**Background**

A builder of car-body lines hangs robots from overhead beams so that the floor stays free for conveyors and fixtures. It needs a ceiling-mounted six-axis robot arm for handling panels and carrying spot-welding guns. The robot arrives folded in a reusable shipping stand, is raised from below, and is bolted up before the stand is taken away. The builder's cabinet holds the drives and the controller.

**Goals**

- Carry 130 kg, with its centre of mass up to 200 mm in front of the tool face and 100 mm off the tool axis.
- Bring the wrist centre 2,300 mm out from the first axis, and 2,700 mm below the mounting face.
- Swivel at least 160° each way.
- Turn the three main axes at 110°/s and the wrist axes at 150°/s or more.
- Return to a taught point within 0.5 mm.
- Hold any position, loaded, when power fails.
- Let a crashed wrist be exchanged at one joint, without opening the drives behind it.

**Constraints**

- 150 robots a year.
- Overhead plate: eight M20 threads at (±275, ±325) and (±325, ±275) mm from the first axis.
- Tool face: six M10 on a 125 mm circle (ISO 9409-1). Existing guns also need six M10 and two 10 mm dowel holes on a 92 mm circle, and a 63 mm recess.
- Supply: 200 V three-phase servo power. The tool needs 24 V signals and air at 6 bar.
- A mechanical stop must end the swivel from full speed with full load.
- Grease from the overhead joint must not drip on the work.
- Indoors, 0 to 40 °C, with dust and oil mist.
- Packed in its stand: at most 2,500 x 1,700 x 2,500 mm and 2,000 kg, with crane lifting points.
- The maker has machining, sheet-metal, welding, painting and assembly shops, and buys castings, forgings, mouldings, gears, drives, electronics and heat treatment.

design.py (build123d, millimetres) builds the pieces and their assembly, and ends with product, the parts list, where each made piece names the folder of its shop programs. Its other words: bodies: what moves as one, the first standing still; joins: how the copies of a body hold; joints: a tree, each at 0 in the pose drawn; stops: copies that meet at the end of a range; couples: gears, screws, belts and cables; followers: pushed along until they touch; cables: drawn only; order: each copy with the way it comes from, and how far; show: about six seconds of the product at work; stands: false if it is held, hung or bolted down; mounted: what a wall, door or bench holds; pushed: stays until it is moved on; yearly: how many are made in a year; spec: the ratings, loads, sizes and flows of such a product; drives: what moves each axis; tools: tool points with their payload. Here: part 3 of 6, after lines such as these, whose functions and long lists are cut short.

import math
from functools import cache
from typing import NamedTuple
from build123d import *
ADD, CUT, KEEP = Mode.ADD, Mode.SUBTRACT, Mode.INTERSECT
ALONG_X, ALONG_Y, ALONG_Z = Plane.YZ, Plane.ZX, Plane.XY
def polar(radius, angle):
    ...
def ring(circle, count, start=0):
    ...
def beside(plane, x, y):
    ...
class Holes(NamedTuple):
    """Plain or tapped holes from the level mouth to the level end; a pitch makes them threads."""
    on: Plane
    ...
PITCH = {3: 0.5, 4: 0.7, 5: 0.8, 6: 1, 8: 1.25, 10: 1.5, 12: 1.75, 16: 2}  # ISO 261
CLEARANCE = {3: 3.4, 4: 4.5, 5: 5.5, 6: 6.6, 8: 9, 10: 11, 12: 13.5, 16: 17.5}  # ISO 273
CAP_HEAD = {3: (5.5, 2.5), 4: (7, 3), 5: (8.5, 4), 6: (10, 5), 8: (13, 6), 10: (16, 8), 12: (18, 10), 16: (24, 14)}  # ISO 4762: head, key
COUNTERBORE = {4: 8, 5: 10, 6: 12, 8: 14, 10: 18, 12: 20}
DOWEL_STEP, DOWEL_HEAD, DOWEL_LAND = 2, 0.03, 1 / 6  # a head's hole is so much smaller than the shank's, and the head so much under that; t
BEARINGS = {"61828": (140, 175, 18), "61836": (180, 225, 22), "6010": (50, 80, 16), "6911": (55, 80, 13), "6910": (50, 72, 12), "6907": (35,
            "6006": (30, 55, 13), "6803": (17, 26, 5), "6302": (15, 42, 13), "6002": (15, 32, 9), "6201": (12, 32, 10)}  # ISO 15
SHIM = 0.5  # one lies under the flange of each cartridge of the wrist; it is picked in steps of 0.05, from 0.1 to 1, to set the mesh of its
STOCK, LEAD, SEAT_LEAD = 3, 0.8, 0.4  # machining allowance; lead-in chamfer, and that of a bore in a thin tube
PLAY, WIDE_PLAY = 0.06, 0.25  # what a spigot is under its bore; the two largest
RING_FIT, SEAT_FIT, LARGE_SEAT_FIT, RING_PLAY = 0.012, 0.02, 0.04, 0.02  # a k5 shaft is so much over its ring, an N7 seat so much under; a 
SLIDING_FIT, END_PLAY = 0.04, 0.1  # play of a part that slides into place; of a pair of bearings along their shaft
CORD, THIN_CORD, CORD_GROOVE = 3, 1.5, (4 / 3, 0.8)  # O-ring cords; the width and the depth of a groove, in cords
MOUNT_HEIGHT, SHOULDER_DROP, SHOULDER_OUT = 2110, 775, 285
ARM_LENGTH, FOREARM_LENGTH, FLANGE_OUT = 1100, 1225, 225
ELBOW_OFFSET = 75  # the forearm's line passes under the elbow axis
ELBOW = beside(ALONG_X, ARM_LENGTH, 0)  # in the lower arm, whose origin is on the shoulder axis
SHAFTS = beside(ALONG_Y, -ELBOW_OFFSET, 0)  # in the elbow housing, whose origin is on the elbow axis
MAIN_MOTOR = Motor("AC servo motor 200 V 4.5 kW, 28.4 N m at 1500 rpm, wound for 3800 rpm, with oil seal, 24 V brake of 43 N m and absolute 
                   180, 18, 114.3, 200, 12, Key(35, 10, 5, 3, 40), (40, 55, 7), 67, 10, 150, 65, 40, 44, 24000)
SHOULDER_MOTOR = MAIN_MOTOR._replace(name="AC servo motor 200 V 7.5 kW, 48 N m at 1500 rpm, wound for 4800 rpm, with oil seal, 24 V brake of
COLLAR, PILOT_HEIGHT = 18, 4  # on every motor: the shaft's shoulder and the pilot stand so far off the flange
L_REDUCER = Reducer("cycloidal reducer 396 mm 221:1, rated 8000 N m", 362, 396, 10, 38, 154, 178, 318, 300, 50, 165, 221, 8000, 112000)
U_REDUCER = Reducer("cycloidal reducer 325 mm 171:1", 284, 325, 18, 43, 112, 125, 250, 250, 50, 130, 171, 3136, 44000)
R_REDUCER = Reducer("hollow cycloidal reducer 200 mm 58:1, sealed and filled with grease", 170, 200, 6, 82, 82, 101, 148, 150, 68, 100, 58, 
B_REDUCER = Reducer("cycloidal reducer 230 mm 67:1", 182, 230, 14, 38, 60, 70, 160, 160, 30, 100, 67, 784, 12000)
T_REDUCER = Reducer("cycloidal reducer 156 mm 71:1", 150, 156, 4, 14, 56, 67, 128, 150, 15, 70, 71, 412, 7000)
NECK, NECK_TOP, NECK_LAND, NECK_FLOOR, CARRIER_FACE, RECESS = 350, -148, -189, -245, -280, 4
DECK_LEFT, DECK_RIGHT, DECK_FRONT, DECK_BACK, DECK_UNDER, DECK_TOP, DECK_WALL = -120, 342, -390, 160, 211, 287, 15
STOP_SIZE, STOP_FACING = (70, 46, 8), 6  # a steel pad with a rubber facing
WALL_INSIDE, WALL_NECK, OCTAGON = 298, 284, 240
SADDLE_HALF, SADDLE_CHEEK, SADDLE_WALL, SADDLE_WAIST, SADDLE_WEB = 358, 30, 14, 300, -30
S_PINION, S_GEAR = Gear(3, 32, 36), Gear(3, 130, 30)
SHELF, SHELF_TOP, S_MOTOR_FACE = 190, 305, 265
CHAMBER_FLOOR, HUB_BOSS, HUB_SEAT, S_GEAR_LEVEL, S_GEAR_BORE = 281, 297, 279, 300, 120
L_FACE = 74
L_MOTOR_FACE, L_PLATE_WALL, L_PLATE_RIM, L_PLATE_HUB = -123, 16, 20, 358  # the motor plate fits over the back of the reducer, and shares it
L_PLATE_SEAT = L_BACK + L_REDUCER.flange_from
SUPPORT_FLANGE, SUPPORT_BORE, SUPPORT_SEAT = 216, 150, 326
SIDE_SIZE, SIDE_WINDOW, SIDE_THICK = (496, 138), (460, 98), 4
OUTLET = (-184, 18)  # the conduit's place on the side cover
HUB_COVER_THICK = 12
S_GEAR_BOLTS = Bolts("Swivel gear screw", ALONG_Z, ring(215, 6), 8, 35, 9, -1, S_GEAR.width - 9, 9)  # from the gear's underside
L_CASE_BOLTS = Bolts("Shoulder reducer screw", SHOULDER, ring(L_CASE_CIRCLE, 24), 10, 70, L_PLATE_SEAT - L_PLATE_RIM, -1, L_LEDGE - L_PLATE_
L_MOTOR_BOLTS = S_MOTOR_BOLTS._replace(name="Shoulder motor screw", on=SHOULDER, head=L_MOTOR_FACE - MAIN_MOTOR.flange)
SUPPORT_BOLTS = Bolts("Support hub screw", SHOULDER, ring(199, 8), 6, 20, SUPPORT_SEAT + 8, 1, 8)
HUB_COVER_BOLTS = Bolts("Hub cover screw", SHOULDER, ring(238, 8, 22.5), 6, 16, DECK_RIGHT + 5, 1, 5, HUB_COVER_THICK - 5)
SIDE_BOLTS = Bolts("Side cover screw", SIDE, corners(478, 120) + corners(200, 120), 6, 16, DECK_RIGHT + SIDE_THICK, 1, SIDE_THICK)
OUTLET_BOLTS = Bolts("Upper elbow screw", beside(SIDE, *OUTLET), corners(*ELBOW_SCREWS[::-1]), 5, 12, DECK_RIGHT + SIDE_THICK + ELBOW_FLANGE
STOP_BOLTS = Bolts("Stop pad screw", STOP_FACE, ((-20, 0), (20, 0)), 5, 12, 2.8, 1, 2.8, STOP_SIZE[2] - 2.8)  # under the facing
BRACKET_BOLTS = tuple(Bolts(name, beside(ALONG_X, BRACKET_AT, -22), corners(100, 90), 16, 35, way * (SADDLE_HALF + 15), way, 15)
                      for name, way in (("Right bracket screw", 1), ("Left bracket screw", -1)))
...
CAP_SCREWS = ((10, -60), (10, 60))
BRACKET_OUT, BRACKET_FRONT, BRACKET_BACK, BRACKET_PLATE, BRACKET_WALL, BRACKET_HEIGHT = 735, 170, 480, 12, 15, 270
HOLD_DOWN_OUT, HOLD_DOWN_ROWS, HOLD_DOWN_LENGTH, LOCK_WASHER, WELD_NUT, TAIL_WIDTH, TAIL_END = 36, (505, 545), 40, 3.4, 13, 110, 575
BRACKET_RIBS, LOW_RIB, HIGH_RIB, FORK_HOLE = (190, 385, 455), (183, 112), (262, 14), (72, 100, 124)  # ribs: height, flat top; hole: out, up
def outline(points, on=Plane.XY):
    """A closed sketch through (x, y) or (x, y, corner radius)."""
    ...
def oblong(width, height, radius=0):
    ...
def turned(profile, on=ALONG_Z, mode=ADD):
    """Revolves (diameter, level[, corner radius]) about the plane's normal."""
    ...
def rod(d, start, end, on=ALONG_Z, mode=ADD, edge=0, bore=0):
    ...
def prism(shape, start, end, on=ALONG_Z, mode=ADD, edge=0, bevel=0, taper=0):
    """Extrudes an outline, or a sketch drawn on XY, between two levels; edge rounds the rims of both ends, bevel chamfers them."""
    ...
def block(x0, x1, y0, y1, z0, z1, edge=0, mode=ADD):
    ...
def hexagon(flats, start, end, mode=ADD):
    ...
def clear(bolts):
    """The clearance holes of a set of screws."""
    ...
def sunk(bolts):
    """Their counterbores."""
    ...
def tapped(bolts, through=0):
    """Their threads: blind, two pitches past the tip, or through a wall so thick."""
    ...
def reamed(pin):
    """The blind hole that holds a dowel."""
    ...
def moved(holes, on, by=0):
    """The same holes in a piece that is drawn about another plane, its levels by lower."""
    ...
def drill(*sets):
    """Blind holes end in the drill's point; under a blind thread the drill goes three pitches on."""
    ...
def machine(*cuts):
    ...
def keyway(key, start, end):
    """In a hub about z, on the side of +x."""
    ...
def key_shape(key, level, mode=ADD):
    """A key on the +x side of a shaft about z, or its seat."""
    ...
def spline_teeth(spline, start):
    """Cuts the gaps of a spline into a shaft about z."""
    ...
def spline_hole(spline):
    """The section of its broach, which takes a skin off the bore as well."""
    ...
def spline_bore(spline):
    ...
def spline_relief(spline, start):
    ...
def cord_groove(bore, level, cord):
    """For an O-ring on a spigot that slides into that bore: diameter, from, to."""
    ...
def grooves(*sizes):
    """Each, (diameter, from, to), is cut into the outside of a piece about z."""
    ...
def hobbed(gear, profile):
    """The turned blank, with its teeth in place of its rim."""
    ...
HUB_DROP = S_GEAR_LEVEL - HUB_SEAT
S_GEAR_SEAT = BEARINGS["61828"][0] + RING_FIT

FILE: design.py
SWIVEL_GEAR = [(S_GEAR_BORE + 2, -HUB_DROP), (138, -HUB_DROP), (S_GEAR_SEAT, 1 - HUB_DROP), (S_GEAR_SEAT, -3), (150, -3), (150, 0), (tip_diameter(S_GEAR), 0), (tip_diameter(S_GEAR), S_GEAR.width),
               (S_GEAR_BORE + 2, S_GEAR.width), (S_GEAR_BORE, S_GEAR.width - 1), (S_GEAR_BORE, 1 - HUB_DROP)]
SWIVEL_GEAR_WINDOWS = (ring(296, 6, 30), 56)
SWIVEL_GEAR_HOLES = (sunk(S_GEAR_BOLTS), clear(S_GEAR_BOLTS))


@cache
def make_swivel_gear():
    with BuildPart() as gear:
        hobbed(S_GEAR, SWIVEL_GEAR)
        drill(*SWIVEL_GEAR_HOLES, Holes(ALONG_Z, *SWIVEL_GEAR_WINDOWS, S_GEAR.width, 0))
    return gear.part


# z = 0 on the motor's face
PLATE_STEP, PLATE_THICK = L_CASE_BOLTS.head - L_MOTOR_FACE, L_PLATE_SEAT - L_MOTOR_FACE
PILOT_BORE, PLATE_BORE = SHOULDER_MOTOR.pilot + PLAY, L_REDUCER.body + PLAY
MOTOR_PLATE = [(PILOT_BORE + 1, 0), (L_PLATE_HUB - 2, 0), (L_PLATE_HUB, 1), (L_PLATE_HUB, PLATE_STEP), (L_REDUCER.flange - 2, PLATE_STEP), (L_REDUCER.flange, PLATE_STEP + 1), (L_REDUCER.flange, PLATE_THICK - 1),
               (L_REDUCER.flange - 2, PLATE_THICK), (PLATE_BORE + 1.6, PLATE_THICK), (PLATE_BORE, PLATE_THICK - LEAD), (PLATE_BORE, L_PLATE_WALL), (PILOT_BORE, L_PLATE_WALL), (PILOT_BORE, 0.5)]
L_VENT = Holes(ALONG_Z, ((0, 170),), 10, 0, L_PLATE_WALL, 1)  # at the top of the grease room as the robot hangs
MOTOR_PLATE_HOLES = (moved(clear(L_CASE_BOLTS._replace(grip=L_PLATE_RIM)), ALONG_Z, L_MOTOR_FACE), moved(tapped(L_MOTOR_BOLTS, L_PLATE_WALL), ALONG_Z, L_MOTOR_FACE), L_VENT)


def make_motor_plate():
    with BuildPart() as plate:
        turned(MOTOR_PLATE)
        drill(*MOTOR_PLATE_HOLES)
    return plate.part


SUPPORT_LENGTH, SUPPORT_JOURNAL = SUPPORT_SEAT - SUPPORT_LEVEL, BEARINGS["61836"][0] - SLIDING_FIT
SUPPORT_SPIGOT = BEARINGS["61836"][0] + 4 - PLAY
SUPPORT_HUB = [(SUPPORT_BORE + 2, 8), (SUPPORT_FLANGE - 2, 8), (SUPPORT_FLANGE, 7), (SUPPORT_FLANGE, 0), (SUPPORT_SPIGOT, 0), (SUPPORT_SPIGOT, 25 - SUPPORT_LENGTH),
               (SUPPORT_SPIGOT - 2, 24 - SUPPORT_LENGTH), (SUPPORT_JOURNAL, 24 - SUPPORT_LENGTH), (SUPPORT_JOURNAL, 1 - SUPPORT_LENGTH), (SUPPORT_JOURNAL - 2, -SUPPORT_LENGTH),
               (SUPPORT_BORE + 2, -SUPPORT_LENGTH), (SUPPORT_BORE, 1 - SUPPORT_LENGTH), (SUPPORT_BORE, 7)]
SUPPORT_HOLES = moved(clear(SUPPORT_BOLTS), ALONG_Z, SUPPORT_SEAT)


def make_support_hub():
    with BuildPart() as hub:
        turned(SUPPORT_HUB)
        drill(SUPPORT_HOLES)
    return hub.part


HUB_COVER = [(*p, 12) for p in ring((OCTAGON - 2) / math.cos(math.pi / 8), 8, 22.5)]
HUB_COVER_CHAMFER = 3
HUB_COVER_HOLES = (moved(sunk(HUB_COVER_BOLTS), ALONG_Z, DECK_RIGHT), moved(clear(HUB_COVER_BOLTS), ALONG_Z, DECK_RIGHT))


def make_hub_cover():
    with BuildPart() as cover:
        prism(HUB_COVER, 0, HUB_COVER_THICK)
        chamfer(cover.edges().group_by(Axis.Z)[-1], HUB_COVER_CHAMFER)
        drill(*HUB_COVER_HOLES)
    return cover.part


OUTLET_THREADS = moved(tapped(OUTLET_BOLTS, SIDE_THICK), beside(ALONG_Z, *OUTLET), DECK_RIGHT)


def make_side_cover():
    with BuildPart() as cover:
        prism(oblong(*SIDE_SIZE, 10), 0, SIDE_THICK)
        drill(moved(clear(SIDE_BOLTS), ALONG_Z, DECK_RIGHT), Holes(ALONG_Z, (OUTLET,), INLET_BORE, SIDE_THICK, 0), OUTLET_THREADS)
    return cover.part


STOP_HOLES = (moved(sunk(STOP_BOLTS), ALONG_Z), moved(clear(STOP_BOLTS), ALONG_Z))


def make_stop_pad():
    with BuildPart() as pad:
        prism(oblong(*STOP_SIZE[:2]), 0, STOP_SIZE[2])
        drill(*STOP_HOLES)
    return pad.part


def make_stop_facing():
    with BuildPart() as facing:
        prism(oblong(*STOP_SIZE[:2], 2), 0, STOP_FACING)
    return facing.part


# Lower arm

def arm_section(row, wall=0):
    y, left, right, under, top, low_across, low_up, high_across, high_down = row
    left, right, under, top = left + wall * 1.15, right - wall * 1.1, under + wall, top - wall
    radius = 8 if wall else 12
    return outline([(left, under, radius), (right - low_across, under, radius), (right, under + low_up, radius), (right, top - high_down, radius), (right - high_across, top, radius), (left, top, radius)],
                   Plane.XZ.offset(-y))


@cache
def lower_arm_casting():
    chin_y, chin_z = FORK_CHIN
    touch = math.degrees(math.atan2(chin_z, chin_y) - math.acos(FORK / 2 / math.hypot(chin_y, chin_z)))
    with BuildSketch() as fork:
        with BuildLine():
            ThreePointArc((0, FORK / 2), (-FORK / 2, 0), polar(FORK / 2, touch))
            Polyline(polar(FORK / 2, touch), (chin_y, chin_z - 1), (chin_y + 40, chin_z - 1), (chin_y + 40, FORK / 2), (0, FORK / 2))
        make_face()
        fillet(fork.vertices().group_by(Axis.Y)[0].sort_by(Axis.X)[0], 30)
    with BuildPart() as arm:
        loft([arm_section(row) for row in ARM_ROWS], ruled=True)
        prism(fork.sketch, FORK_LEFT - STOCK, FORK_RIGHT + 3, ALONG_X, edge=8)
        rod(ELBOW_BOSS, ARM_INSIDE - 1, ARM_OUTSIDE + 1, ELBOW, edge=10)
        rod(262, ARM_OUTSIDE - 10, ARM_OUTSIDE + 2 + STOCK, ELBOW)
        for y, left, right, crest in ARM_RIBS:
            block(left, right, y - ARM_RIB / 2, y + ARM_RIB / 2, crest, crest + 12, 3)
        angle, left, right, width, proud = BOSS_LUG
        prism(oblong(right - left, width, 4), ELBOW_BOSS / 2 - 5, ELBOW_BOSS / 2 + proud, Plane(((left + right) / 2, ARM_LENGTH, 0), (1, 0, 0), (0, *polar(1, angle))), edge=2)
        rod(TIE_BOSS[0], TIE_FACE - STOCK, TIE_FACE + TIE_BOSS[1], TIE)
        with BuildPart(mode=CUT):  # the hollow opens into the fork and into the elbow's cup
            loft([arm_section(row, ARM_WALL) for row in ARM_ROWS[1:]], ruled=True)
            rod(FORK - 6, 0, 400, ALONG_X, CUT)
            rod(ELBOW_BOSS - 4, 0, 400, ELBOW, CUT)
            prism(oblong(44, 112, 8), ARM_OUTSIDE - 24, 400, CLAMP_BOLTS.on, CUT)
            rod(TIE_BOSS[0], TIE_FACE - STOCK, TIE_FACE + TIE_BOSS[1], TIE, CUT)
            prism([(0, LUG_WEB[0]), (400, LUG_WEB[0]), (400, LUG_WEB[1]), (0, LUG_WEB[1])], -LUG_WEB[2] / 2, LUG_WEB[2] / 2, LUG_PLANE, CUT)
        prism(ARM_LUG, -ARM_LUG_WIDTH / 2, ARM_LUG_WIDTH / 2, LUG_PLANE, edge=3)
        prism(oblong(*CLAMP_FOOT[:2], 8), ARM_OUTSIDE - 12, ARM_OUTSIDE + 2 + STOCK, CLAMP_BOLTS.on)
        block(ARM_INSIDE + 38, U_FACE - 12, ARM_LENGTH - 220, ARM_LENGTH - 100, -50, 50, 12, CUT)
        block(CHEEK_INSIDE, RING_INSIDE, -FORK, SLOT_END, SLOT_FLOOR, FORK, 8, CUT)
        block(CHEEK_INSIDE, RING_INSIDE, -FORK, SLOT_LIP, -FORK, 0, mode=CUT)
        block(CHEEK_INSIDE + 10, RING_INSIDE - 10, 0, SLOT_END + 40, SLOT_FLOOR + 20, 120, 12, CUT)
        turned([(0, CHEEK_SEAT.floor - 2), (140, CHEEK_SEAT.floor - 2), (150, CHEEK_INSIDE + 1), (0, CHEEK_INSIDE + 1)], ALONG_X, CUT)  # the facing cutter starts here
        rod(ELBOW_CUP, ARM_INSIDE - 20, U_FACE - RECESS - STOCK, ELBOW, CUT, 6)
        rod(BEARINGS["61836"][1] - 12, RING_INSIDE - 5, FORK_RIGHT + 20, ALONG_X, CUT)
        rod(RING_MOUTH - 2 * STOCK, RING_STEP + STOCK, FORK_RIGHT + 30, ALONG_X, CUT)
        rod(20, L_GREASE.mouth, FORK / 2 + 1, L_GREASE.on, CUT)
        turned([(0, FORK_LEFT - 10), (L_REDUCER.face - 2 * STOCK, FORK_LEFT - 10), (L_REDUCER.face - 2 * STOCK, L_FACE - STOCK), (160, L_FACE - STOCK), (160, 91, 4), (0, 91)],
               ALONG_X, CUT)  # grease room over the reducer's middle
    return arm.part


L_GREASE_WAY = L_GREASE._replace(d=9, mouth=L_GREASE.mouth, end=FORK / 2 - 94, pitch=0, blind=False)
ARM_HOLES = (clear(CHEEK_BOLTS), clear(BOSS_BOLTS), tapped(CLAMP_BOLTS), tapped(BUFFER_BOLTS), U_GREASE, L_GREASE, TIE_THREAD)
ARM_REAMED = (reamed(L_CARRIER_DOWEL), reamed(U_CARRIER_DOWEL), *ARM_GAUGES)


@cache
def make_lower_arm():
    with BuildPart() as arm:
        add(lower_arm_casting())
        machine(*ARM_LEFT_CUTS, TIE_SEAT, *ARM_RIGHT_CUTS, CHEEK_SEAT)
        drill(*ARM_HOLES, *ARM_REAMED)
        drill(L_GREASE_WAY)
    return arm.part


# z = 0 on the lower arm's boss
TIE_LENGTH = TIE_FACE - STRAP_FOOT[0] - STRAP_THICK
TIE_POST_THREADS = (moved(TIE_THREAD, ALONG_Z, TIE_FACE), Holes(ALONG_Z, ((0, 0),), TIE_BOLTS.size, TIE_LENGTH, TIE_LENGTH - TIE_BOLTS.length + 2, PITCH[TIE_BOLTS.size], True))


def make_tie_post():
    with BuildPart() as post:
        hexagon(TIE_POST, 0, TIE_LENGTH)
        drill(*TIE_POST_THREADS)
    return post.part

# Elbow housing and forearm

@cache
def elbow_housing_casting():
    with BuildSketch() as room:
        add(outline(CASING_SIDE))
        offset(amount=-CASING_WALL + 2)
    with BuildPart() as housing:
        prism(CASING_SIDE, CASING_LEFT + 2, CASING_DRUM_LEFT + 25, ALONG_X, edge=10)
        prism(oblong(186, 186, 12), CASING_LEFT - STOCK, CASING_LEFT + 15, ALONG_X)
        turned([(0, CASING_DRUM_LEFT), (CASING_DRUM, CASING_DRUM_LEFT, 14), (CASING_DRUM, CASING_RIGHT + STOCK), (0, CASING_RIGHT + STOCK)], ALONG_X)
        prism(CASING_FRONT, -FRONT_WALL[0], -FRONT_WALL[1], Plane.XZ, edge=3)
        turned([(0, ROOT_FACE - STOCK), (ROOT_BOSS, ROOT_FACE - STOCK), (ROOT_BOSS, -255, 12), (0, -255)], SHAFTS)
        prism(VISOR, VISOR_LEFT, CASING_FRONT[0][0] + 15, ALONG_X, edge=2)
        prism(STRUT, 120, STRUT_RIGHT, ALONG_X, edge=4)
        prism(INLET_BOX, 120, INLET_BOX_END + STOCK, ALONG_X)
        prism([(-288, -238, 10), (-288, -173, 6), (-248, -100, 8), (-140, -80, 10), (-140, -238, 10)], 140, CASING_RIGHT + 2, ALONG_X, edge=5)
        prism(oblong(*GEAR_CASE, 44), GEAR_CASE_FRONT, GEAR_CASE_FACE + STOCK, SHAFTS)
        prism(oblong(*LID_SIZE, 10), LID_FACE - 16, LID_FACE + STOCK, LID)
        prism(oblong(*HAND_HOLE_SIZE, 10), HAND_HOLE_FACE - STOCK, HAND_HOLE_FACE + 30, HAND_HOLE)
        with BuildPart(mode=CUT):  # the rooms of the shafts and of the harness
            prism(room.sketch, CASING_LEFT + CASING_WALL, CASING_DRUM_LEFT + 5, ALONG_X)
            block(-100, 200, -320, -262, -300, 200, mode=CUT)
            rod(116, REAR_SEAT - 18, 140, SHAFTS, CUT)
            block(*PARTITION, -320, 200, -300, 200, mode=CUT)
            rod(TUNNEL[1], PARTITION[0], CASING_RIGHT, ALONG_X, CUT)
            for spot in U_MOTOR_BOLTS.spots:
                rod(32, CASING_LEFT, CASING_LEFT + MOTOR_BOSS, beside(ALONG_X, *spot), CUT)
        for pocket, end in CASING_POCKETS:
            prism(pocket, CASING_DRUM_LEFT, end, ALONG_X, CUT)
        with BuildPart(mode=CUT):  # gear room
            prism(oblong(*(v - 2 * GEAR_CASE_WALL for v in GEAR_CASE), 36), GEAR_CASE_FLOOR, GEAR_CASE_FACE + 20, SHAFTS)
            rod(110, GEAR_CASE_FLOOR - 1, REAR_FACE + STOCK, SHAFTS, CUT)
            rod(CASING_DRUM - 2, CASING_DRUM_LEFT + 33, 300, ALONG_X, CUT)
        rod(INLET_BORE, 100, INLET_BOX_END + 20, INLET, CUT)
        rod(ROOT_SPIGOT - 10, ROOT_FACE - 20, -261, SHAFTS, CUT)
        rod(76, ROOT_FACE, -240, SHAFTS, CUT)
        rod(64, 100, GEAR_CASE_FLOOR + 10, SHAFTS, CUT)
        rod(MAIN_MOTOR.pilot - 10, CASING_LEFT - 20, CASING_LEFT + 30, ALONG_X, CUT)
        turned([(TUNNEL[1], 100), (200, 100), (200, 151, 4), (270, 151, 8), (270, 179, 8), (116, 179, 6), (106, 160), (TUNNEL[1], 160)], ALONG_X, CUT)
        turned([(0, PARTITION[0] - 1), (TUNNEL[0], PARTITION[0] - 1), (TUNNEL[0], U_BACK - 2 + STOCK), (U_REDUCER.body - FEED_PAD, U_BACK - 2 + STOCK), (U_REDUCER.body - FEED_PAD, 240), (0, 240)], ALONG_X, CUT)
        prism(oblong(*LID_OPENING, 8), 90, LID_FACE + 20, LID, CUT)
        prism(oblong(*HAND_HOLE_OPENING, 8), HAND_HOLE_FACE - 20, HAND_HOLE_FACE + 50, HAND_HOLE, CUT)
    return housing.part


CASING_HOLES = (tapped(U_CASE_BOLTS), tapped(U_MOTOR_BOLTS, MOTOR_BOSS), tapped(ROOT_BOLTS), tapped(GEAR_COVER_BOLTS), tapped(INLET_ELBOW_BOLTS), tapped(RETAINER_BOLTS), U_VENT,
                tapped(LID_BOLTS), tapped(HAND_HOLE_BOLTS))
CASING_REAMED = (reamed(U_CASE_DOWEL), reamed(ROOT_DOWEL), CASING_GAUGE)
GEAR_CASE_REAMED = (COVER_DOWEL, reamed(COVER_DIAMOND))
U_VENT_WAY = U_VENT._replace(d=9, end=U_REDUCER.body / 2 - 8, pitch=0)


@cache
def make_elbow_housing():
    with BuildPart() as housing:
        add(elbow_housing_casting())
        machine(*CASING_RIGHT_CUTS, *CASING_LEFT_CUTS, *CASING_FRONT_CUTS, *CASING_BACK_CUTS, LID_PAD, HAND_HOLE_PAD)
        drill(*CASING_HOLES, *GEAR_CASE_REAMED, *CASING_REAMED)
        drill(U_VENT_WAY)
    return housing.part


LID_THREADS = tuple(moved(holes, ALONG_Z, LID_FACE) for holes in USER_OUTLETS)


def make_harness_lid():
    """Drawn over the elbow's axis."""
    with BuildPart() as lid:
        prism(oblong(*LID_SIZE, 10), 0, LID_THICK, LID)
        drill(moved(clear(LID_BOLTS), LID, LID_FACE), Holes(ALONG_Z, (HARNESS_EXIT,), GROMMET[0], LID_THICK, 0), *LID_THREADS)
    return lid.part


def make_hand_hole_cover():
    with BuildPart() as cover:
        prism(oblong(*HAND_HOLE_SIZE, 10), 0, LID_THICK)
        drill(moved(clear(HAND_HOLE_BOLTS), ALONG_Z, HAND_HOLE_BOLTS.head))
    return cover.part


@cache
def gear_cover_casting():
    with BuildPart() as cover:
        prism(oblong(*GEAR_CASE, 44), GEAR_CASE_FACE - STOCK, SIDE_MOTOR_FACE + STOCK, SHAFTS, taper=1.5)
        prism(oblong(TOWER + 5, TOWER + 5, 10), SIDE_MOTOR_FACE, T_MOTOR_FACE + STOCK, SHAFTS, taper=1.2)
        turned([(0, GEAR_CASE_FACE - STOCK), (42, GEAR_CASE_FACE - STOCK), (44, TOWER_FLOOR + STOCK), (97, TOWER_FLOOR + STOCK, 3), (102, T_MOTOR_FACE + STOCK), (0, T_MOTOR_FACE + STOCK)], SHAFTS, CUT)
        for on in (R_MOTOR, B_MOTOR):
            turned([(0, GEAR_CASE_FACE - STOCK), (100, GEAR_CASE_FACE - STOCK), (103, SIDE_MOTOR_FACE + STOCK), (0, SIDE_MOTOR_FACE + STOCK)], on, CUT)
    return cover.part


COVER_THICK = SIDE_MOTOR_FACE - GEAR_CASE_FACE
COVER_SPOTS = sunk(GEAR_COVER_BOLTS._replace(sunk=STOCK, spots=GEAR_COVER_BOLTS.spots[:4]))
GEAR_COVER_HOLES = (COVER_SPOTS, clear(GEAR_COVER_BOLTS), *(tapped(b, COVER_THICK) for b in WRIST_MOTOR_BOLTS[:2]), tapped(WRIST_MOTOR_BOLTS[2]), GEAR_GREASE)
COVER_DOWEL_HOLES = (COVER_DOWEL._replace(end=SIDE_MOTOR_FACE + STOCK, blind=False),
                     Holes(SHAFTS, (COVER_DIAMOND.spot,), COVER_DIAMOND.d - DOWEL_STEP, GEAR_CASE_FACE, SIDE_MOTOR_FACE + STOCK))


def make_gear_cover():
    with BuildPart() as cover:
        add(gear_cover_casting())
        machine(*GEAR_COVER_INNER_CUTS, *GEAR_COVER_OUTER_CUTS)
        drill(*GEAR_COVER_HOLES, *COVER_DOWEL_HOLES, tapped(COVER_RETAINER_BOLTS), TOWER_HOLE)
    return cover.part


def draft_face(level, way, inner=0):
    """Slopes a ring face of the forearm, which looks along y toward way, from the parting through its axis."""
    reach = FOREARM_FLANGE / 2 + 5
    fall = reach * math.tan(math.radians(1.2))
    with BuildPart() as wedge:
        prism([(level + way * y, z - ELBOW_OFFSET) for y, z in ((0, 0), (-fall, reach), (2, reach), (2, -reach), (-fall, -reach))], -reach, reach, ALONG_X)
        if inner:
            rod(inner, level - 10, level + 10, SHAFTS, CUT)
    add(wedge.part, mode=CUT)


@cache
def forearm_body():
    spigot, root, back, end, drum = ROOT_FACE + 10, ROOT_FACE + 4.5, ROOT_BOLTS.head - 4.5, FOREARM_END - 4, R_REDUCER.flange
    with BuildPart() as body:
        turned([(0, spigot + 1), (ROOT_SPIGOT + 6, spigot + 1), (ROOT_SPIGOT + 6, root + 1), (FOREARM_FLANGE, root + 1), (FOREARM_FLANGE, back - 1), (FLANGE_BACK.inner + 1, back - 1),
                (166, back - 10, 14), (164, ROOT_FACE - 60, 20), (FOREARM_TUBE, ROOT_FACE - 85, 40), (FOREARM_TUBE, FOREARM_END + 75, 20), (drum, FOREARM_END + 38, 8), (drum, end - 1), (0, end - 1)], SHAFTS)
        for face in ((spigot, 1), (root, 1, ROOT_SPIGOT + 6), (back, -1, FLANGE_BACK.inner + 1), (end, -1)):
            draft_face(*face)
        for y in FOREARM_PADS:
            prism(oblong(FOREARM_PAD[0] + 2, FOREARM_PAD[1] + 2, 10), 50 - ELBOW_OFFSET, PAD_TOP + STOCK - ELBOW_OFFSET, beside(ALONG_Z, 0, y), taper=2)
        proud, length, height = DRUM_LUG
        for way in (1, -1):
            prism(oblong(24, length, 4), -ELBOW_OFFSET, way * height / 2 - ELBOW_OFFSET, beside(ALONG_Z, drum / 2 + proud - 12, DRUM_LUG_AT), taper=2)
    return body.part


FOREARM_ROOM = [(0, ROOT_FACE + 63), (FOREARM_BORE - 14, ROOT_FACE + 60), (FOREARM_BORE - 14, ROOT_FACE - 20), (FOREARM_BORE, ROOT_FACE - 70), (FOREARM_BORE, FOREARM_END - 60), (0, FOREARM_END - 63)]


@cache
def forearm_casting():
    with BuildPart() as arm:
        add(forearm_body())
        with BuildPart(mode=CUT):
            turned(FOREARM_ROOM, SHAFTS)
            for y in FOREARM_PADS:
                block(-60, 60, y - 14, y + 14, 46 - ELBOW_OFFSET, 20, 5, CUT)
    return arm.part


FOREARM_HOLES = (clear(ROOT_BOLTS), tapped(R_CASE_BOLTS), tapped(STRAP_BOLTS), SPARE_PAD_HOLES)
FOREARM_REAMED = (Holes(SHAFTS, (ROOT_DOWEL.spot,), ROOT_DOWEL.d - DOWEL_STEP + RING_PLAY, ROOT_FACE, ROOT_BOLTS.head), reamed(R_CASE_DOWEL), FOREARM_GAUGE)


def make_forearm():
    with BuildPart() as arm:
        add(forearm_casting())
        machine(*FOREARM_ROOT_CUTS, *FOREARM_END_CUTS, *FOREARM_PAD_CUTS, FLANGE_BACK)
        drill(*FOREARM_HOLES, *FOREARM_REAMED)
    return arm.part


def shaft_profile(shaft):
    """Its outside from front to back, then its inside from back to front."""
    levels = [shaft.start, *(level for _, level in shaft.steps)]
    outside = [(d, level) for k, (d, _) in enumerate(shaft.steps) for level in levels[k:k + 2]]
    (first, start), (last, end) = outside[0], outside[-1]
    front, back = (max(BAR_EDGE - (shaft.bar - d) / 2, 0.48) for d in (first, last))
    back = 1.5 * shaft.spline.module if shaft.spline else back  # the teeth lead in
    inside = [(shaft.bore, end), (shaft.bore, start)]
    for d, low, high in shaft.seats:
        if low == start:
            inside = inside[:-1] + [(shaft.bore, high), (d, high), (d, low + SEAT_LEAD), (d + 2 * SEAT_LEAD, low)]
        else:
            inside = [(d + 2 * SEAT_LEAD, high), (d, high - SEAT_LEAD), (d, low), (shaft.bore, low)] + inside[1:]
    return [(first - 2 * front, start), (first, start + front), *outside[1:-1], (last, end - back), (last - 2 * back, end), *inside]


def stub_grooves(shaft):
    """The groove of the O-ring on a stub's land, and the relief before its teeth."""
    land, level = shaft.steps[-2]
    return cord_groove(land + SLEEVE_FIT, level - SPLINE_RING_IN, THIN_CORD), spline_relief(shaft.spline, level)


def drive_shaft(shaft):
    with BuildPart() as part:
        turned(shaft_profile(shaft))
        grooves(*shaft.grooves)
        if shaft.spline:
            grooves(*stub_grooves(shaft))
            spline_teeth(shaft.spline, shaft.steps[-1][1] - shaft.spline.width)
        for key, level in shaft.keys:
            key_shape(key, level, CUT)
    return part.part


def make_roll_shaft():
    return drive_shaft(R_SHAFT)


def make_bend_shaft():
    return drive_shaft(B_SHAFT)


def make_twist_shaft():
    return drive_shaft(T_SHAFT)


def make_bend_stub():
    return drive_shaft(B_STUB)


def make_twist_stub():
    return drive_shaft(T_STUB)


@cache
def make_cross_shaft():
    return drive_shaft(CROSS_SHAFT)


def sleeve_teeth(sleeve):
    """From and to; they reach past the stub's at both ends."""
    return sleeve.stub_end - sleeve.spline.width - 2, sleeve.stub_end + 1


def sleeve_profile(sleeve):
    bore, small, (front, back) = sleeve.key.shaft - SLEEVE_FIT, spline_bore(sleeve.spline), sleeve_teeth(sleeve)
    return [(bore + 2.4, sleeve.start), (sleeve.outside, sleeve.start), (sleeve.outside, sleeve.end), (bore + 1, sleeve.end), (bore, sleeve.end - 0.5), (bore, back), (small, back),
            (small, front + 1), (bore, front - 1), (bore, sleeve.start + 3)]


def keyway_relief(sleeve):
    """The groove that the keyway's tool runs out in: diameter, from, to."""
    return math.ceil(2 * math.hypot(sleeve.key.shaft / 2 + sleeve.key.proud + 0.3, sleeve.key.width / 2) * 2) / 2, sleeve.shaft_from - 1, sleeve.shaft_from + 3


def splined_sleeve(sleeve):
    (front, back), relief = sleeve_teeth(sleeve), keyway_relief(sleeve)
    with BuildPart() as part:
        turned(sleeve_profile(sleeve))
        rod(*relief, mode=CUT)
        extrude(Pos(0, 0, front - 2) * spline_hole(sleeve.spline), back - front + 3, (0, 0, 1), mode=CUT)
        keyway(sleeve.key, relief[1], sleeve.end)
    return part.part


def make_bend_sleeve():
    return splined_sleeve(BEND_SLEEVE)


def make_twist_sleeve():
    return splined_sleeve(TWIST_SLEEVE)


# z = 0 at the roll shaft's front end
ROLL_LAND_FROM = ROLL_SPLINE.width + SPLINE_RELIEF
ROLL_SPLINE_PROFILE = [(ROLL_KEY.shaft + 1, 0), (tip_diameter(ROLL_SPLINE) - 3, 0), (tip_diameter(ROLL_SPLINE), 1.5), (tip_diameter(ROLL_SPLINE), ROLL_LAND_FROM), (ROLL_LAND - SLEEVE_FIT, ROLL_LAND_FROM),
                       (ROLL_LAND - SLEEVE_FIT, ROLL_SPLINE_LENGTH), (ROLL_KEY.shaft + 0.6, ROLL_SPLINE_LENGTH), (ROLL_KEY.shaft, ROLL_SPLINE_LENGTH - 0.3), (ROLL_KEY.shaft, 0.5)]
ROLL_SPLINE_GROOVES = cord_groove(ROLL_LAND, ROLL_LAND_FROM + SPLINE_RING_IN, THIN_CORD), spline_relief(ROLL_SPLINE, ROLL_SPLINE.width)


def make_roll_spline():
    with BuildPart() as hub:
        turned(ROLL_SPLINE_PROFILE)
        grooves(*ROLL_SPLINE_GROOVES)
        spline_teeth(ROLL_SPLINE, 0)
        keyway(ROLL_KEY, 0, ROLL_SPLINE_LENGTH)
    return hub.part


def make_strap():
    """The transit tie between forearm and lower arm."""
    left, right, front, back = STRAP_FOOT
    outer, start = STRAP_BEND + STRAP_THICK, left + STRAP_THICK + STRAP_BEND
    with BuildPart() as strap:
        prism([(start, front), (right, front), (right, back), (start, back)], 0, STRAP_THICK)
        with BuildPart() as bend:
            rod(2 * outer, back - STRAP_WIDTH, back, beside(ALONG_Y, outer, start), bore=2 * STRAP_BEND)
            block(left, start, front, back, 0, outer, mode=KEEP)
        block(left, left + STRAP_THICK, back - STRAP_WIDTH, back, outer, STRAP_HEIGHT)
        drill(Holes(ALONG_Z, STRAP_BOLTS.spots, CLEARANCE[8], STRAP_THICK, 0), Holes(ALONG_X, ((back - STRAP_WIDTH / 2, STRAP_HEIGHT - STRAP_LOCK_IN),), CLEARANCE[TIE_BOLTS.size], left, left + STRAP_THICK))
    return strap.part


# Wrist

@cache
def wrist_body_casting():
    with BuildPart() as body:
        turned([(0, 0), (WRIST_NECK, 0), (WRIST_NECK, WRIST_FLANGE_FRONT, 6), (WRIST_FLANGE, WRIST_FLANGE_FRONT, 3), (WRIST_FLANGE, R_FACE + RECESS + STOCK), (0, R_FACE + RECESS + STOCK)], ALONG_Y)
        rib = [(-76, WRIST_FLANGE_FRONT + 2), (-40, 150), (40, 150), (76, WRIST_FLANGE_FRONT + 2)]
        prism(rib, -6, 6)
        prism([(y, z) for z, y in rib], -6, 6, ALONG_X)
        turned([(0, B_FACE - RECESS - STOCK), (WRIST_CHEEK, B_FACE - RECESS - STOCK), (WRIST_CHEEK, CHEEK_FACE, 2), (WRIST_CORE, CHEEK_FACE, 4), (WRIST_CORE, 26, 12), (WRIST_BOSS, 46, 8),
                (WRIST_BOSS, BOSS_FACE + STOCK), (0, BOSS_FACE + STOCK)], ALONG_X)
        block(CHEEK_FACE - 2, NOSE_SIZE / 2, NOSE + 2, 0, -NOSE_SIZE / 2, NOSE_SIZE / 2, 9)
        rod(CORE_STEP[0], CHEEK_FACE - 4, CORE_STEP[1], ALONG_X, edge=2)
        block(CORE_STEP[1] - 4, NOSE_SIZE / 2 - 10, NOSE_LEDGE[0], 0, 0, NOSE_LEDGE[1], 2)
        rod(NOSE_CAP[0] + 2, NOSE - STOCK, -30, ALONG_Y)
        turned([(0, NOSE - 10), (NOSE_BORE - 2 * STOCK, NOSE - 10), (NOSE_BORE - 2 * STOCK, -28), (52, -24), (52, 14), (NECK_WAY.d - 2 * STOCK, NECK_WAY.floor + 2), (NECK_WAY.d - 2 * STOCK, NECK_SEAT),
                (66, NECK_SEAT + 4), (66, NECK_SEAT + 22), (74, NECK_SEAT + 26), (74, NECK_FLANGE[1] - 22), (66, NECK_FLANGE[1] - 18), (66, R_FACE + 20), (0, R_FACE + 20)], ALONG_Y, CUT)
        turned([(0, B_FACE - 20), (68, B_FACE - 20), (68, -19), (54, -13), (54, BOSS_FACE + 10), (0, BOSS_FACE + 10)], ALONG_X, CUT)
    return body.part

BODY_HOLES = (clear(R_OUT_BOLTS), sunk(B_OUT_BOLTS), clear(B_OUT_BOLTS), tapped(NOSE_BOLTS), tapped(NECK_CARTRIDGE_BOLTS), B_VENT)
BODY_REAMED = (reamed(R_CARRIER_DOWEL), reamed(B_CARRIER_DOWEL), *BODY_GAUGES)


def make_wrist_body():
    with BuildPart() as body:
        add(wrist_body_casting())
        machine(*BODY_BACK_CUTS, NECK_WAY, *FLANGE_SEATS, *BODY_NOSE_CUTS, *BODY_LEFT_CUTS, *BODY_RIGHT_CUTS)
        drill(*BODY_HOLES, *BODY_REAMED)
    return body.part


def egg(d, half, top, inset=0, corner=14):
    """A round about the bend axis, drawn up to a flat top."""
    touch = math.degrees(math.atan2(top, half) - math.acos(d / 2 / math.hypot(half, top)))
    radius, shoulder = d / 2 - inset, (half - inset * math.tan(math.radians(45 - touch / 2)), top - inset)
    with BuildSketch() as sketch:
        with BuildLine():
            ThreePointArc(polar(radius, touch), (0, -radius), polar(radius, 180 - touch))
            Polyline(polar(radius, touch), shoulder, (-shoulder[0], shoulder[1]), polar(radius, 180 - touch))
        make_face()
        if corner:
            fillet(sketch.vertices().group_by(Axis.Y)[-1], corner)
    return sketch.sketch


HOOD_HALF = 60


@cache
def tilting_head_casting():
    top, half = YOKE_TOP + STOCK, YOKE_WIDTH / 2
    with BuildPart() as head:
        prism(egg(B_REDUCER.flange, half - 1, YOKE_TOP - 14, corner=0), YOKE_LEFT - STOCK, YOKE_RING_FACE, ALONG_X)
        prism(egg(YOKE_CHEEK, HOOD_HALF, YOKE_TOP - 1), YOKE_INSIDE, YOKE_RIGHT + STOCK, ALONG_X)
        with BuildPart():  # the bridge, arched over the wrist body
            prism([(YOKE_LEFT + 2, -half, 8), (YOKE_RIGHT - 1, -half, 10), (YOKE_RIGHT - 1, half, 10), (YOKE_LEFT + 2, half, 8)], 96, top)
            prism([(YOKE_RING_FACE, 60), (YOKE_INSIDE, 60), (YOKE_INSIDE, 104, 6), (42, YOKE_UNDER, 14), (-46, YOKE_UNDER, 14), (YOKE_RING_FACE, 114, 3)], -100, 100, Plane.XZ, CUT)
        rod(YOKE_BOSS, 2, YOKE_INSIDE + 4, UPPER, edge=6)
        rod(YOKE_BOSS - 2, 2 * IDLER_HEIGHT + 2, YOKE_UNDER + 8, edge=5)
        rod(18, 0, T_GREASE.mouth, T_GREASE.on)
        rod(RING_SEAT.d - 2, YOKE_RING_FACE - 1, RING_SEAT.mouth - 0.5, ALONG_X)
        rod(RING_SEAT.inner, YOKE_LEFT - 10, RING_SEAT.mouth, ALONG_X, CUT)
        rod(CARTRIDGE - 2 * STOCK, YOKE_INSIDE - 1, YOKE_RIGHT + 10, ALONG_X, CUT)
        rod(CARTRIDGE - 2 * STOCK, 12, YOKE_RIGHT + 10, UPPER, CUT)
        rod(42, 2 * IDLER_HEIGHT + 12, top + 5, mode=CUT)
    return head.part


YOKE_HOLES = (clear(B_CASE_BOLTS._replace(grip=YOKE_RING_FACE - YOKE_LEFT)), tapped(T_CASE_BOLTS), tapped(CARTRIDGE_BOLTS), tapped(IDLER_BOLTS), tapped(HOOD_BOLTS),
              tapped(B_TOP_BOLTS, YOKE_RING_FACE - YOKE_LEFT), B_OUT_ACCESS, T_GREASE)
YOKE_REAMED = (reamed(B_CASE_DOWEL), reamed(T_CASE_DOWEL), *YOKE_GAUGES)


def make_tilting_head():
    with BuildPart() as head:
        add(tilting_head_casting())
        machine(*YOKE_TOP_CUTS, *YOKE_LEFT_CUTS, RING_SEAT, *YOKE_RIGHT_CUTS)
        drill(*YOKE_HOLES, *YOKE_REAMED)
    return head.part


def hood_shape(rows):
    with BuildPart() as hood:
        loft([ALONG_X.offset(x) * egg(YOKE_CHEEK, HOOD_HALF, YOKE_TOP - 1, inset, 12) for x, inset in rows], ruled=True)
    return hood.part


@cache
def gear_hood_body():
    return hood_shape([(YOKE_RIGHT - STOCK, 0), *GEAR_HOOD[1:]])


@cache
def gear_hood_room():
    with BuildPart() as room:
        prism([(-36, -42, 24), (36, -42, 24), (36, 134, 30), (-36, 134, 30)], YOKE_RIGHT - STOCK, YOKE_RIGHT + 17, ALONG_X)
        prism([(-34, -40, 22), (34, -40, 22), (34, 120, 22), (-34, 120, 22)], YOKE_RIGHT, YOKE_RIGHT + 21, ALONG_X)
        prism([(-32, -38, 20), (32, -38, 20), (32, 100, 20), (-32, 100, 20)], YOKE_RIGHT, GEAR_HOOD[-1][0] - HOOD_WALL, ALONG_X)
    return room.part


@cache
def gear_hood_casting():
    with BuildPart() as hood:
        add(gear_hood_body())
        add(gear_hood_room(), mode=CUT)
    return hood.part


HOOD_HOLES = (clear(HOOD_BOLTS), HOOD_GREASE)


def make_gear_hood():
    with BuildPart() as hood:
        add(gear_hood_casting())
        machine(*HOOD_CUTS)
        drill(*HOOD_POCKETS, *HOOD_HOLES)
    return hood.part


# z = 0 on the bend reducer's flange, +z outward
ROUND_COVER_PROFILE = [(B_REDUCER.body + PLAY + 2, 0), (B_REDUCER.flange, 0), (B_REDUCER.flange, ROUND_COVER - 4), (B_REDUCER.flange - 8, ROUND_COVER), (0, ROUND_COVER), (0, ROUND_COVER - 10),
                       (B_REDUCER.body + PLAY, ROUND_COVER - 10), (B_REDUCER.body + PLAY, 1)]
ROUND_COVER_HOLES = (Holes(ALONG_Z, tuple((x, -y) for x, y in B_CASE_BOLTS.spots), 8, 0, 17.5, PITCH[8], True), Holes(ALONG_Z, ((0, 0),), 10, ROUND_COVER - 10, ROUND_COVER, 1))
ROUND_COVER_BORES = tuple(Holes(ALONG_Z, tuple((x, -y) for x, y in B_TOP_BOLTS.spots), d, mouth, end)
                          for d, mouth, end in ((COUNTERBORE[8], ROUND_COVER, ROUND_COVER - B_TOP_BOLTS.sunk), (CLEARANCE[8], ROUND_COVER - B_TOP_BOLTS.sunk, 0)))


def make_round_cover():
    with BuildPart() as cover:
        turned(ROUND_COVER_PROFILE)
        drill(*ROUND_COVER_HOLES, *ROUND_COVER_BORES)
    return cover.part


# z = 0 on the wrist body's nose, +z outward
NOSE_DEPTH, NOSE_SEAT = NOSE + SMALL_BACK, BEARINGS["6002"][1] + RING_PLAY
NOSE_CAP_PROFILE = [(33, NOSE_DEPTH), (NOSE_BORE - 1, NOSE_DEPTH), (NOSE_BORE - PLAY, NOSE_DEPTH + 0.5), (NOSE_BORE - PLAY, 0), (NOSE_CAP[0], 0), (NOSE_CAP[0], NOSE_CAP[1] - 1), (NOSE_CAP[0] - 2, NOSE_CAP[1]),
                    (NOSE_CAP[2], NOSE_CAP[1]), (NOSE_CAP[2], NOSE_CAP[1] + NOSE_CAP[3] - 1.5), (NOSE_CAP[2] - 3, NOSE_CAP[1] + NOSE_CAP[3]), (0, NOSE_CAP[1] + NOSE_CAP[3]), (0, -4), (28, -4),
                    (28, NOSE_DEPTH + 9), (NOSE_SEAT, NOSE_DEPTH + 9), (NOSE_SEAT, NOSE_DEPTH + 0.5)]
NOSE_CAP_HOLES = Holes(ALONG_Z, NOSE_BOLTS.spots, CLEARANCE[4], NOSE_CAP[1], 0)


def make_nose_cap():
    with BuildPart() as cap:
        turned(NOSE_CAP_PROFILE)
        drill(NOSE_CAP_HOLES)
    return cap.part


def make_nose_retainer():
    """Lies on a step of the nose, and shuts the bearing's outer ring into the cap."""
    with BuildPart() as retainer:
        rod(NOSE_BORE - 0.4, 0, RETAINER_THICK, bore=28.5)
    return retainer.part


# Levels from the apex of its bevel gear
CARTRIDGE_NOSE, CARTRIDGE_BORE = SMALL_BACK + 0.5, BEARINGS["6302"][1] + RING_PLAY
CARTRIDGE_RIB = (CROSS_BODY[0], CROSS_BODY[1] - END_PLAY)
CARTRIDGE_PROFILE = [(43, CARTRIDGE_NOSE), (CARTRIDGE - 2, CARTRIDGE_NOSE), (CARTRIDGE - SLIDING_FIT, CARTRIDGE_NOSE + 2), (CARTRIDGE - SLIDING_FIT, CARTRIDGE_SEAT + SHIM), (CARTRIDGE_FLANGE, CARTRIDGE_SEAT + SHIM),
                     (CARTRIDGE_FLANGE, CARTRIDGE_END), (43, CARTRIDGE_END), (CARTRIDGE_BORE, CARTRIDGE_END - 0.5), (CARTRIDGE_BORE, CARTRIDGE_RIB[1]), (36, CARTRIDGE_RIB[1]), (36, CARTRIDGE_RIB[0]), (CARTRIDGE_BORE, CARTRIDGE_RIB[0]),
                     (CARTRIDGE_BORE, CARTRIDGE_NOSE + 0.5)]
CARTRIDGE_HOLES = clear(CARTRIDGE_BOLTS._replace(on=ALONG_Z, spots=CARTRIDGE_BOLTS.spots[:4]))


@cache
def make_cartridge():
    with BuildPart() as cartridge:
        turned(CARTRIDGE_PROFILE)
        drill(CARTRIDGE_HOLES)
    return cartridge.part


def flange_shim(bore, outside, holes):
    with BuildPart() as shim:
        rod(outside, 0, SHIM, bore=bore + 0.5)
        drill(holes._replace(mouth=SHIM, end=0))
    return shim.part


@cache
def make_twist_shim():
    return flange_shim(CARTRIDGE, CARTRIDGE_FLANGE, CARTRIDGE_HOLES)


# z = 0 on the head's cheek
IDLER_SHOULDER, IDLER_JOURNAL = CROSS_GEAR_LEVEL + 2 - YOKE_RIGHT, BEARINGS["6201"][0] - RING_PLAY
IDLER_PIN = [(CLEARANCE[6], -4.5), (11, -4.5), (11.98, -4), (11.98, 0), (17, 0), (17, IDLER_SHOULDER), (IDLER_JOURNAL, IDLER_SHOULDER), (IDLER_JOURNAL, IDLER_SHOULDER + 9.3),
             (11, IDLER_SHOULDER + 9.8), (CLEARANCE[6], IDLER_SHOULDER + 9.8)]


def make_idler_pin():
    with BuildPart() as pin:
        turned(IDLER_PIN)
    return pin.part


# Carries the bend stub on two bearings, the first right behind its bevel gear. Levels from the wrist's centre
NECK_CARTRIDGE_BORE, NECK_CARTRIDGE_RIB = BEARINGS["6006"][1] + RING_PLAY, (BIG_BACK + BEARINGS["6006"][2], STUB_BEARING_LEVEL - END_PLAY)
NECK_CARTRIDGE = [(56, BIG_BACK), (62, BIG_BACK), (64, BIG_BACK + 1), (64, NECK_SEAT + 1), (NECK_BORE - 2, NECK_SEAT + 1), (NECK_BORE - SLIDING_FIT, NECK_SEAT + 3), (NECK_BORE - SLIDING_FIT, NECK_FLANGE[1] + SHIM),
                  (NECK_FLANGE[0], NECK_FLANGE[1] + SHIM), (NECK_FLANGE[0], NECK_FLANGE[2]), (56, NECK_FLANGE[2]), (NECK_CARTRIDGE_BORE, NECK_FLANGE[2] - 0.5), (NECK_CARTRIDGE_BORE, NECK_CARTRIDGE_RIB[1]),
                  (50, NECK_CARTRIDGE_RIB[1]), (50, NECK_CARTRIDGE_RIB[0]), (NECK_CARTRIDGE_BORE, NECK_CARTRIDGE_RIB[0]), (NECK_CARTRIDGE_BORE, BIG_BACK + 0.5)]
NECK_CARTRIDGE_HOLES = clear(NECK_CARTRIDGE_BOLTS._replace(on=ALONG_Z))


def make_neck_cartridge():
    with BuildPart() as cartridge:
        turned(NECK_CARTRIDGE)
        drill(NECK_CARTRIDGE_HOLES)
    return cartridge.part


def make_bend_shim():
    return flange_shim(NECK_BORE, NECK_FLANGE[0], NECK_CARTRIDGE_HOLES)


# Levels from the wrist's centre
TOOL_FLANGE_PROFILE = [(T_REDUCER.face + PLAY + 1, T_FACE - RECESS), (FLANGE_WAIST, T_FACE - RECESS), (FLANGE_WAIST, FLANGE_OUT - FLANGE_LIP), (TOOL_FLANGE, FLANGE_OUT - FLANGE_LIP),
                       (TOOL_FLANGE, FLANGE_OUT - 1), (TOOL_FLANGE - 2, FLANGE_OUT), (TOOL_RECESS + 2, FLANGE_OUT), (TOOL_RECESS, FLANGE_OUT - 1),
                       (TOOL_RECESS, FLANGE_OUT - TOOL_RECESS_DEPTH), (0, FLANGE_OUT - TOOL_RECESS_DEPTH), (0, T_VENT.end), (FLANGE_RELIEF[0], T_VENT.end), (FLANGE_RELIEF[0], T_FACE),
                       (T_REDUCER.face + PLAY, T_FACE), (T_REDUCER.face + PLAY, T_FACE - RECESS + 0.5)]


def make_tool_flange():
    with BuildPart() as flange:
        turned(TOOL_FLANGE_PROFILE)
        drill(TOOL_THREADS, TOOL_DOWELS, sunk(FLANGE_BOLTS), clear(FLANGE_BOLTS), T_VENT, reamed(T_CARRIER_DOWEL), FLANGE_GAUGE)
    return flange.part


# Shipping stand

def box_section(size, length):
    prism(oblong(*size, BOX_SECTION_CORNER), 0, length)
    prism(oblong(*(v - 2 * BOX_SECTION_WALL for v in size), BOX_SECTION_CORNER - BOX_SECTION_WALL), 0, length, mode=CUT)


POST_LENGTH, SIDE_RAIL_LENGTH, CROSS_RAIL_LENGTH = POST_TOP - FOOT_PLATE[2], 2 * POST_Y - POST[1], 2 * (STAND_INSIDE - END_PLATE[2])
# Bolt holes in the inner wall, and in the outer one holes for the socket spanner
POST_HOLES = [Holes(beside(ALONG_X, 0, END_PLATE_LEVEL - FOOT_PLATE[2]), FRAME_HOLES, d, side * POST[0] / 2, side * (POST[0] / 2 - BOX_SECTION_WALL)) for side, d in ((-1, CLEARANCE[12]), (1, 28))]
RAIL_VENT = Holes(ALONG_X, ((0, 60),), 6, SIDE_RAIL[0] / 2, SIDE_RAIL[0] / 2 - BOX_SECTION_WALL)


@cache
def make_post():
    with BuildPart() as post:
        box_section(POST, POST_LENGTH)
        drill(*POST_HOLES)
    return post.part


@cache
def make_side_rail():
    with BuildPart() as rail:
        box_section(SIDE_RAIL, SIDE_RAIL_LENGTH)
        drill(RAIL_VENT)
    return rail.part


@cache
def make_cross_rail():
    with BuildPart() as rail:
        box_section(CROSS_RAIL, CROSS_RAIL_LENGTH)
    return rail.part


@cache
def make_foot_plate():
    with BuildPart() as foot:
        prism(oblong(*FOOT_PLATE[:2], 3), 0, FOOT_PLATE[2])
    return foot.part


CAP_THREADS = Holes(ALONG_Z, CAP_SCREWS, 12, CAP_THICK, 0, PITCH[12])


@cache
def make_post_cap():
    with BuildPart() as cap:
        prism(oblong(*POST, 3), 0, CAP_THICK)
        drill(CAP_THREADS)
    return cap.part


@cache
def make_end_plate():
    with BuildPart() as plate:
        prism(oblong(*END_PLATE[:2], 3), 0, END_PLATE[2])
        drill(Holes(ALONG_Z, FRAME_HOLES, CLEARANCE[12], END_PLATE[2], 0))
    return plate.part


@cache
def make_gusset():
    run, rise, thick = GUSSET
    with BuildPart() as gusset:
        prism([(0, 0), (run, 0), (run, 8), (8, rise), (0, rise)], 0, thick)
    return gusset.part


# The beam's web lies on x = 0, its flanges point to +x; they are parallel, with sharp roots, as the stock has them
BEAM_LENGTH = STAND_BACK - STAND_FRONT
LIFT_Y = BEAM_LENGTH / 2 - LIFT_SCREWS_IN
BEAM_HOLES = (Holes(ALONG_X, tuple((y + end * LIFT_Y, z) for end in (1, -1) for y, z in LIFT_SCREWS), CLEARANCE[16], 0, BEAM_WALL),
              Holes(ALONG_Z, tuple((POST[0] / 2 + x, y + end * POST_Y) for end in (1, -1) for x, y in CAP_SCREWS), CLEARANCE[12], -BEAM[1] / 2, BEAM_WALL - BEAM[1] / 2),
              Holes(ALONG_Z, tuple((46, end * (BEAM_LENGTH / 2 - 260)) for end in (1, -1)), 22, BEAM[1] / 2, BEAM[1] / 2 - BEAM_WALL),
              Holes(ALONG_Z, tuple((HOLD_DOWN_OUT, end * (y - STAND_MIDDLE)) for end in (1, -1) for y in HOLD_DOWN_ROWS), CLEARANCE[16], BEAM[1] / 2, BEAM[1] / 2 - BEAM_WALL))


@cache
def make_beam():
    flange, half = BEAM[0], BEAM[1] / 2
    with BuildPart() as beam:
        prism([(0, -half), (flange, -half), (flange, BEAM_WALL - half), (BEAM_WALL, BEAM_WALL - half), (BEAM_WALL, half - BEAM_WALL), (flange, half - BEAM_WALL), (flange, half), (0, half)],
              -BEAM_LENGTH / 2, BEAM_LENGTH / 2, Plane.XZ)
        drill(*BEAM_HOLES)
    return beam.part


# x = 0 at the beam's end, +x outward
LIFT_BAR_OUTLINE = [(LIFT_BAR_OUT - LIFT_BAR[0], -LIFT_BAR[1] / 2), (LIFT_BAR_OUT - LIFT_BAR_CHAMFER, -LIFT_BAR[1] / 2), (LIFT_BAR_OUT, LIFT_BAR_CHAMFER - LIFT_BAR[1] / 2),
                    (LIFT_BAR_OUT, LIFT_BAR[1] / 2 - LIFT_BAR_CHAMFER), (LIFT_BAR_OUT - LIFT_BAR_CHAMFER, LIFT_BAR[1] / 2), (LIFT_BAR_OUT - LIFT_BAR[0], LIFT_BAR[1] / 2)]
LIFT_THREADS = Holes(beside(ALONG_Z, -LIFT_SCREWS_IN, 0), LIFT_SCREWS, 16, LIFT_BAR[2] / 2, -LIFT_BAR[2] / 2, PITCH[16])
LIFT_EYE_AT = beside(ALONG_Z, LIFT_BAR_OUT - LIFT_EYE_IN, 0)


@cache
def make_lifting_bar():
    with BuildPart() as bar:
        prism(LIFT_BAR_OUTLINE, -LIFT_BAR[2] / 2, LIFT_BAR[2] / 2)
        rod(LIFT_EYE, -LIFT_BAR[2], LIFT_BAR[2], LIFT_EYE_AT, CUT)
        drill(LIFT_THREADS)
    return bar.part


BRACKET_DEPTH, BRACKET_MIDDLE, BRACKET_REACH = BRACKET_BACK - BRACKET_FRONT, (BRACKET_FRONT + BRACKET_BACK) / 2, BRACKET_OUT - SADDLE_HALF
BRACKET_FLOOR = BEAM_TOP + BRACKET_PLATE - (MOUNT_HEIGHT - SHOULDER_DROP)


@cache
def make_bracket_sole():
    half, deep = BRACKET_REACH / 2, BRACKET_DEPTH / 2
    x, end = STAND_INSIDE + HOLD_DOWN_OUT - SADDLE_HALF - half, TAIL_END - BRACKET_MIDDLE
    right, left = x + TAIL_WIDTH / 2, x - TAIL_WIDTH / 2
    with BuildPart() as sole:
        prism([(-half, -deep, 4), (half, -deep, 4), (half, deep, 4), (right, deep, 10), (right, end, 10), (left, end, 10), (left, deep, 10), (-half, deep, 4)], 0, BRACKET_PLATE)
        drill(Holes(ALONG_Z, tuple((x, y - BRACKET_MIDDLE) for y in HOLD_DOWN_ROWS), CLEARANCE[16], BRACKET_PLATE, 0))
    return sole.part


@cache
def make_bracket_wall():
    """Drawn about the middle of its screws."""
    centre = BRACKET_BOLTS[0].on.origin
    with BuildPart() as wall:
        prism(oblong(BRACKET_DEPTH, BRACKET_HEIGHT), 0, BRACKET_WALL, beside(ALONG_Z, BRACKET_MIDDLE - centre.Y, BRACKET_FLOOR + BRACKET_HEIGHT / 2 - centre.Z))
        drill(Holes(ALONG_Z, BRACKET_BOLTS[0].spots, CLEARANCE[16], BRACKET_WALL, 0))
    return wall.part


def bracket_rib(height, flat):
    reach = BRACKET_REACH - BRACKET_WALL - 6
    with BuildPart() as rib:
        prism([(0, 12), (12, 0), (reach, 0), (reach, 10), (flat, height), (0, height)], 0, BRACKET_PLATE)
        rod(FORK_HOLE[2], 0, BRACKET_PLATE, beside(ALONG_Z, *FORK_HOLE[:2]), CUT)
    return rib.part


@cache
def make_low_rib():
    return bracket_rib(*LOW_RIB)


@cache
def make_high_rib():
    return bracket_rib(*HIGH_RIB)


# Bought parts, to their catalogue sizes

@cache
def cap_screw(size, length):
    head, key = CAP_HEAD[size]
    with BuildPart() as screw:
        turned([(0, size), (head - size / 5, size), (head, 0.9 * size), (head, 0), (size, 0), (size, 0.5 - length), (size - 1, -length), (0, -length)])
        prism(list(ring(key / math.cos(math.pi / 6), 6)), 0.45 * size, size, mode=CUT)
    return screw.part


def set_screw(size, length):
    with BuildPart() as screw:
        turned([(0, 0), (size, 0), (size, 0.6 - length), (size - 1.2, -length), (0, -length)])
        hexagon(size / 2, -0.4 * size, 0, mode=CUT)
    return screw.part


@cache
def hex_bolt(size, length, flats, head):
    with BuildPart() as bolt:
        hexagon(flats, 0, head)
        rod(size, -length, 0)
    return bolt.part


@cache
def hex_nut(size, flats, height):
    with BuildPart() as nut:
        hexagon(flats, 0, height)
        rod(size, 0, height, mode=CUT)
    return nut.part


@cache
def plain_ring(bore, outside, thick):
    with BuildPart() as washer:
        rod(outside, 0, thick, bore=bore)
    return washer.part


@cache
def circlip(groove, thick, back, lug, eye):
    """As it sits in its groove, with its gap toward -x."""
    eyes = [polar((groove + lug) / 2, angle) for angle in (160, 200)]
    with BuildPart() as clip:
        with BuildSketch():
            with Locations((back / 4, 0)):
                Circle(groove / 2 + 0.75 * back)
            with Locations(*eyes):
                Circle(lug / 2)
                Circle(eye / 2, mode=CUT)
            Circle(groove / 2, mode=CUT)
            Rectangle(groove, back, align=(Align.MAX, Align.CENTER), mode=CUT)
        extrude(amount=thick)
    return clip.part


@cache
def parallel_key(width, height, length):
    with BuildPart() as key:
        with BuildSketch(ALONG_X):
            SlotOverall(length, width, rotation=90)
        extrude(amount=height)
    return key.part


def gear_blank(gear, bore, hub, hub_length):
    """Teeth from z = 0 up, the hub under them."""
    tip = tip_diameter(gear)
    return [(bore + 1, -hub_length), (hub - 4, -hub_length), (hub, 4 - hub_length), (hub, 0), (tip, 0), (tip, gear.width), (bore + 1, gear.width), (bore, gear.width - 0.5), (bore, 0.5 - hub_length)]


# The spur gears that run at a motor's speed are case hardened, and ground in the flanks and in the bore, which has its shaft's nominal size
PULLER_THREADS = Holes(ALONG_Z, ring(100, 2, 90), 8, WRIST_GEAR.width, 0, PITCH[8])
ROLL_HUB, ROLL_SET_SCREW = 70, (5, 5, -8)  # a set screw in the hub bears on the key and holds the gear along its shaft: thread, length, level
ROLL_KEY_TOP = ROLL_KEY.shaft / 2 + ROLL_KEY.proud
ROLL_SET_THREAD = Holes(ALONG_X, ((0, ROLL_SET_SCREW[2]),), ROLL_SET_SCREW[0], ROLL_HUB / 2, ROLL_KEY_TOP, PITCH[ROLL_SET_SCREW[0]])
# gear, key, hub, hub's length, holes
SWIVEL_PINION = (S_PINION, MAIN_MOTOR.key, 60, S_GEAR_LEVEL - 2 - S_MOTOR_FACE - COLLAR)
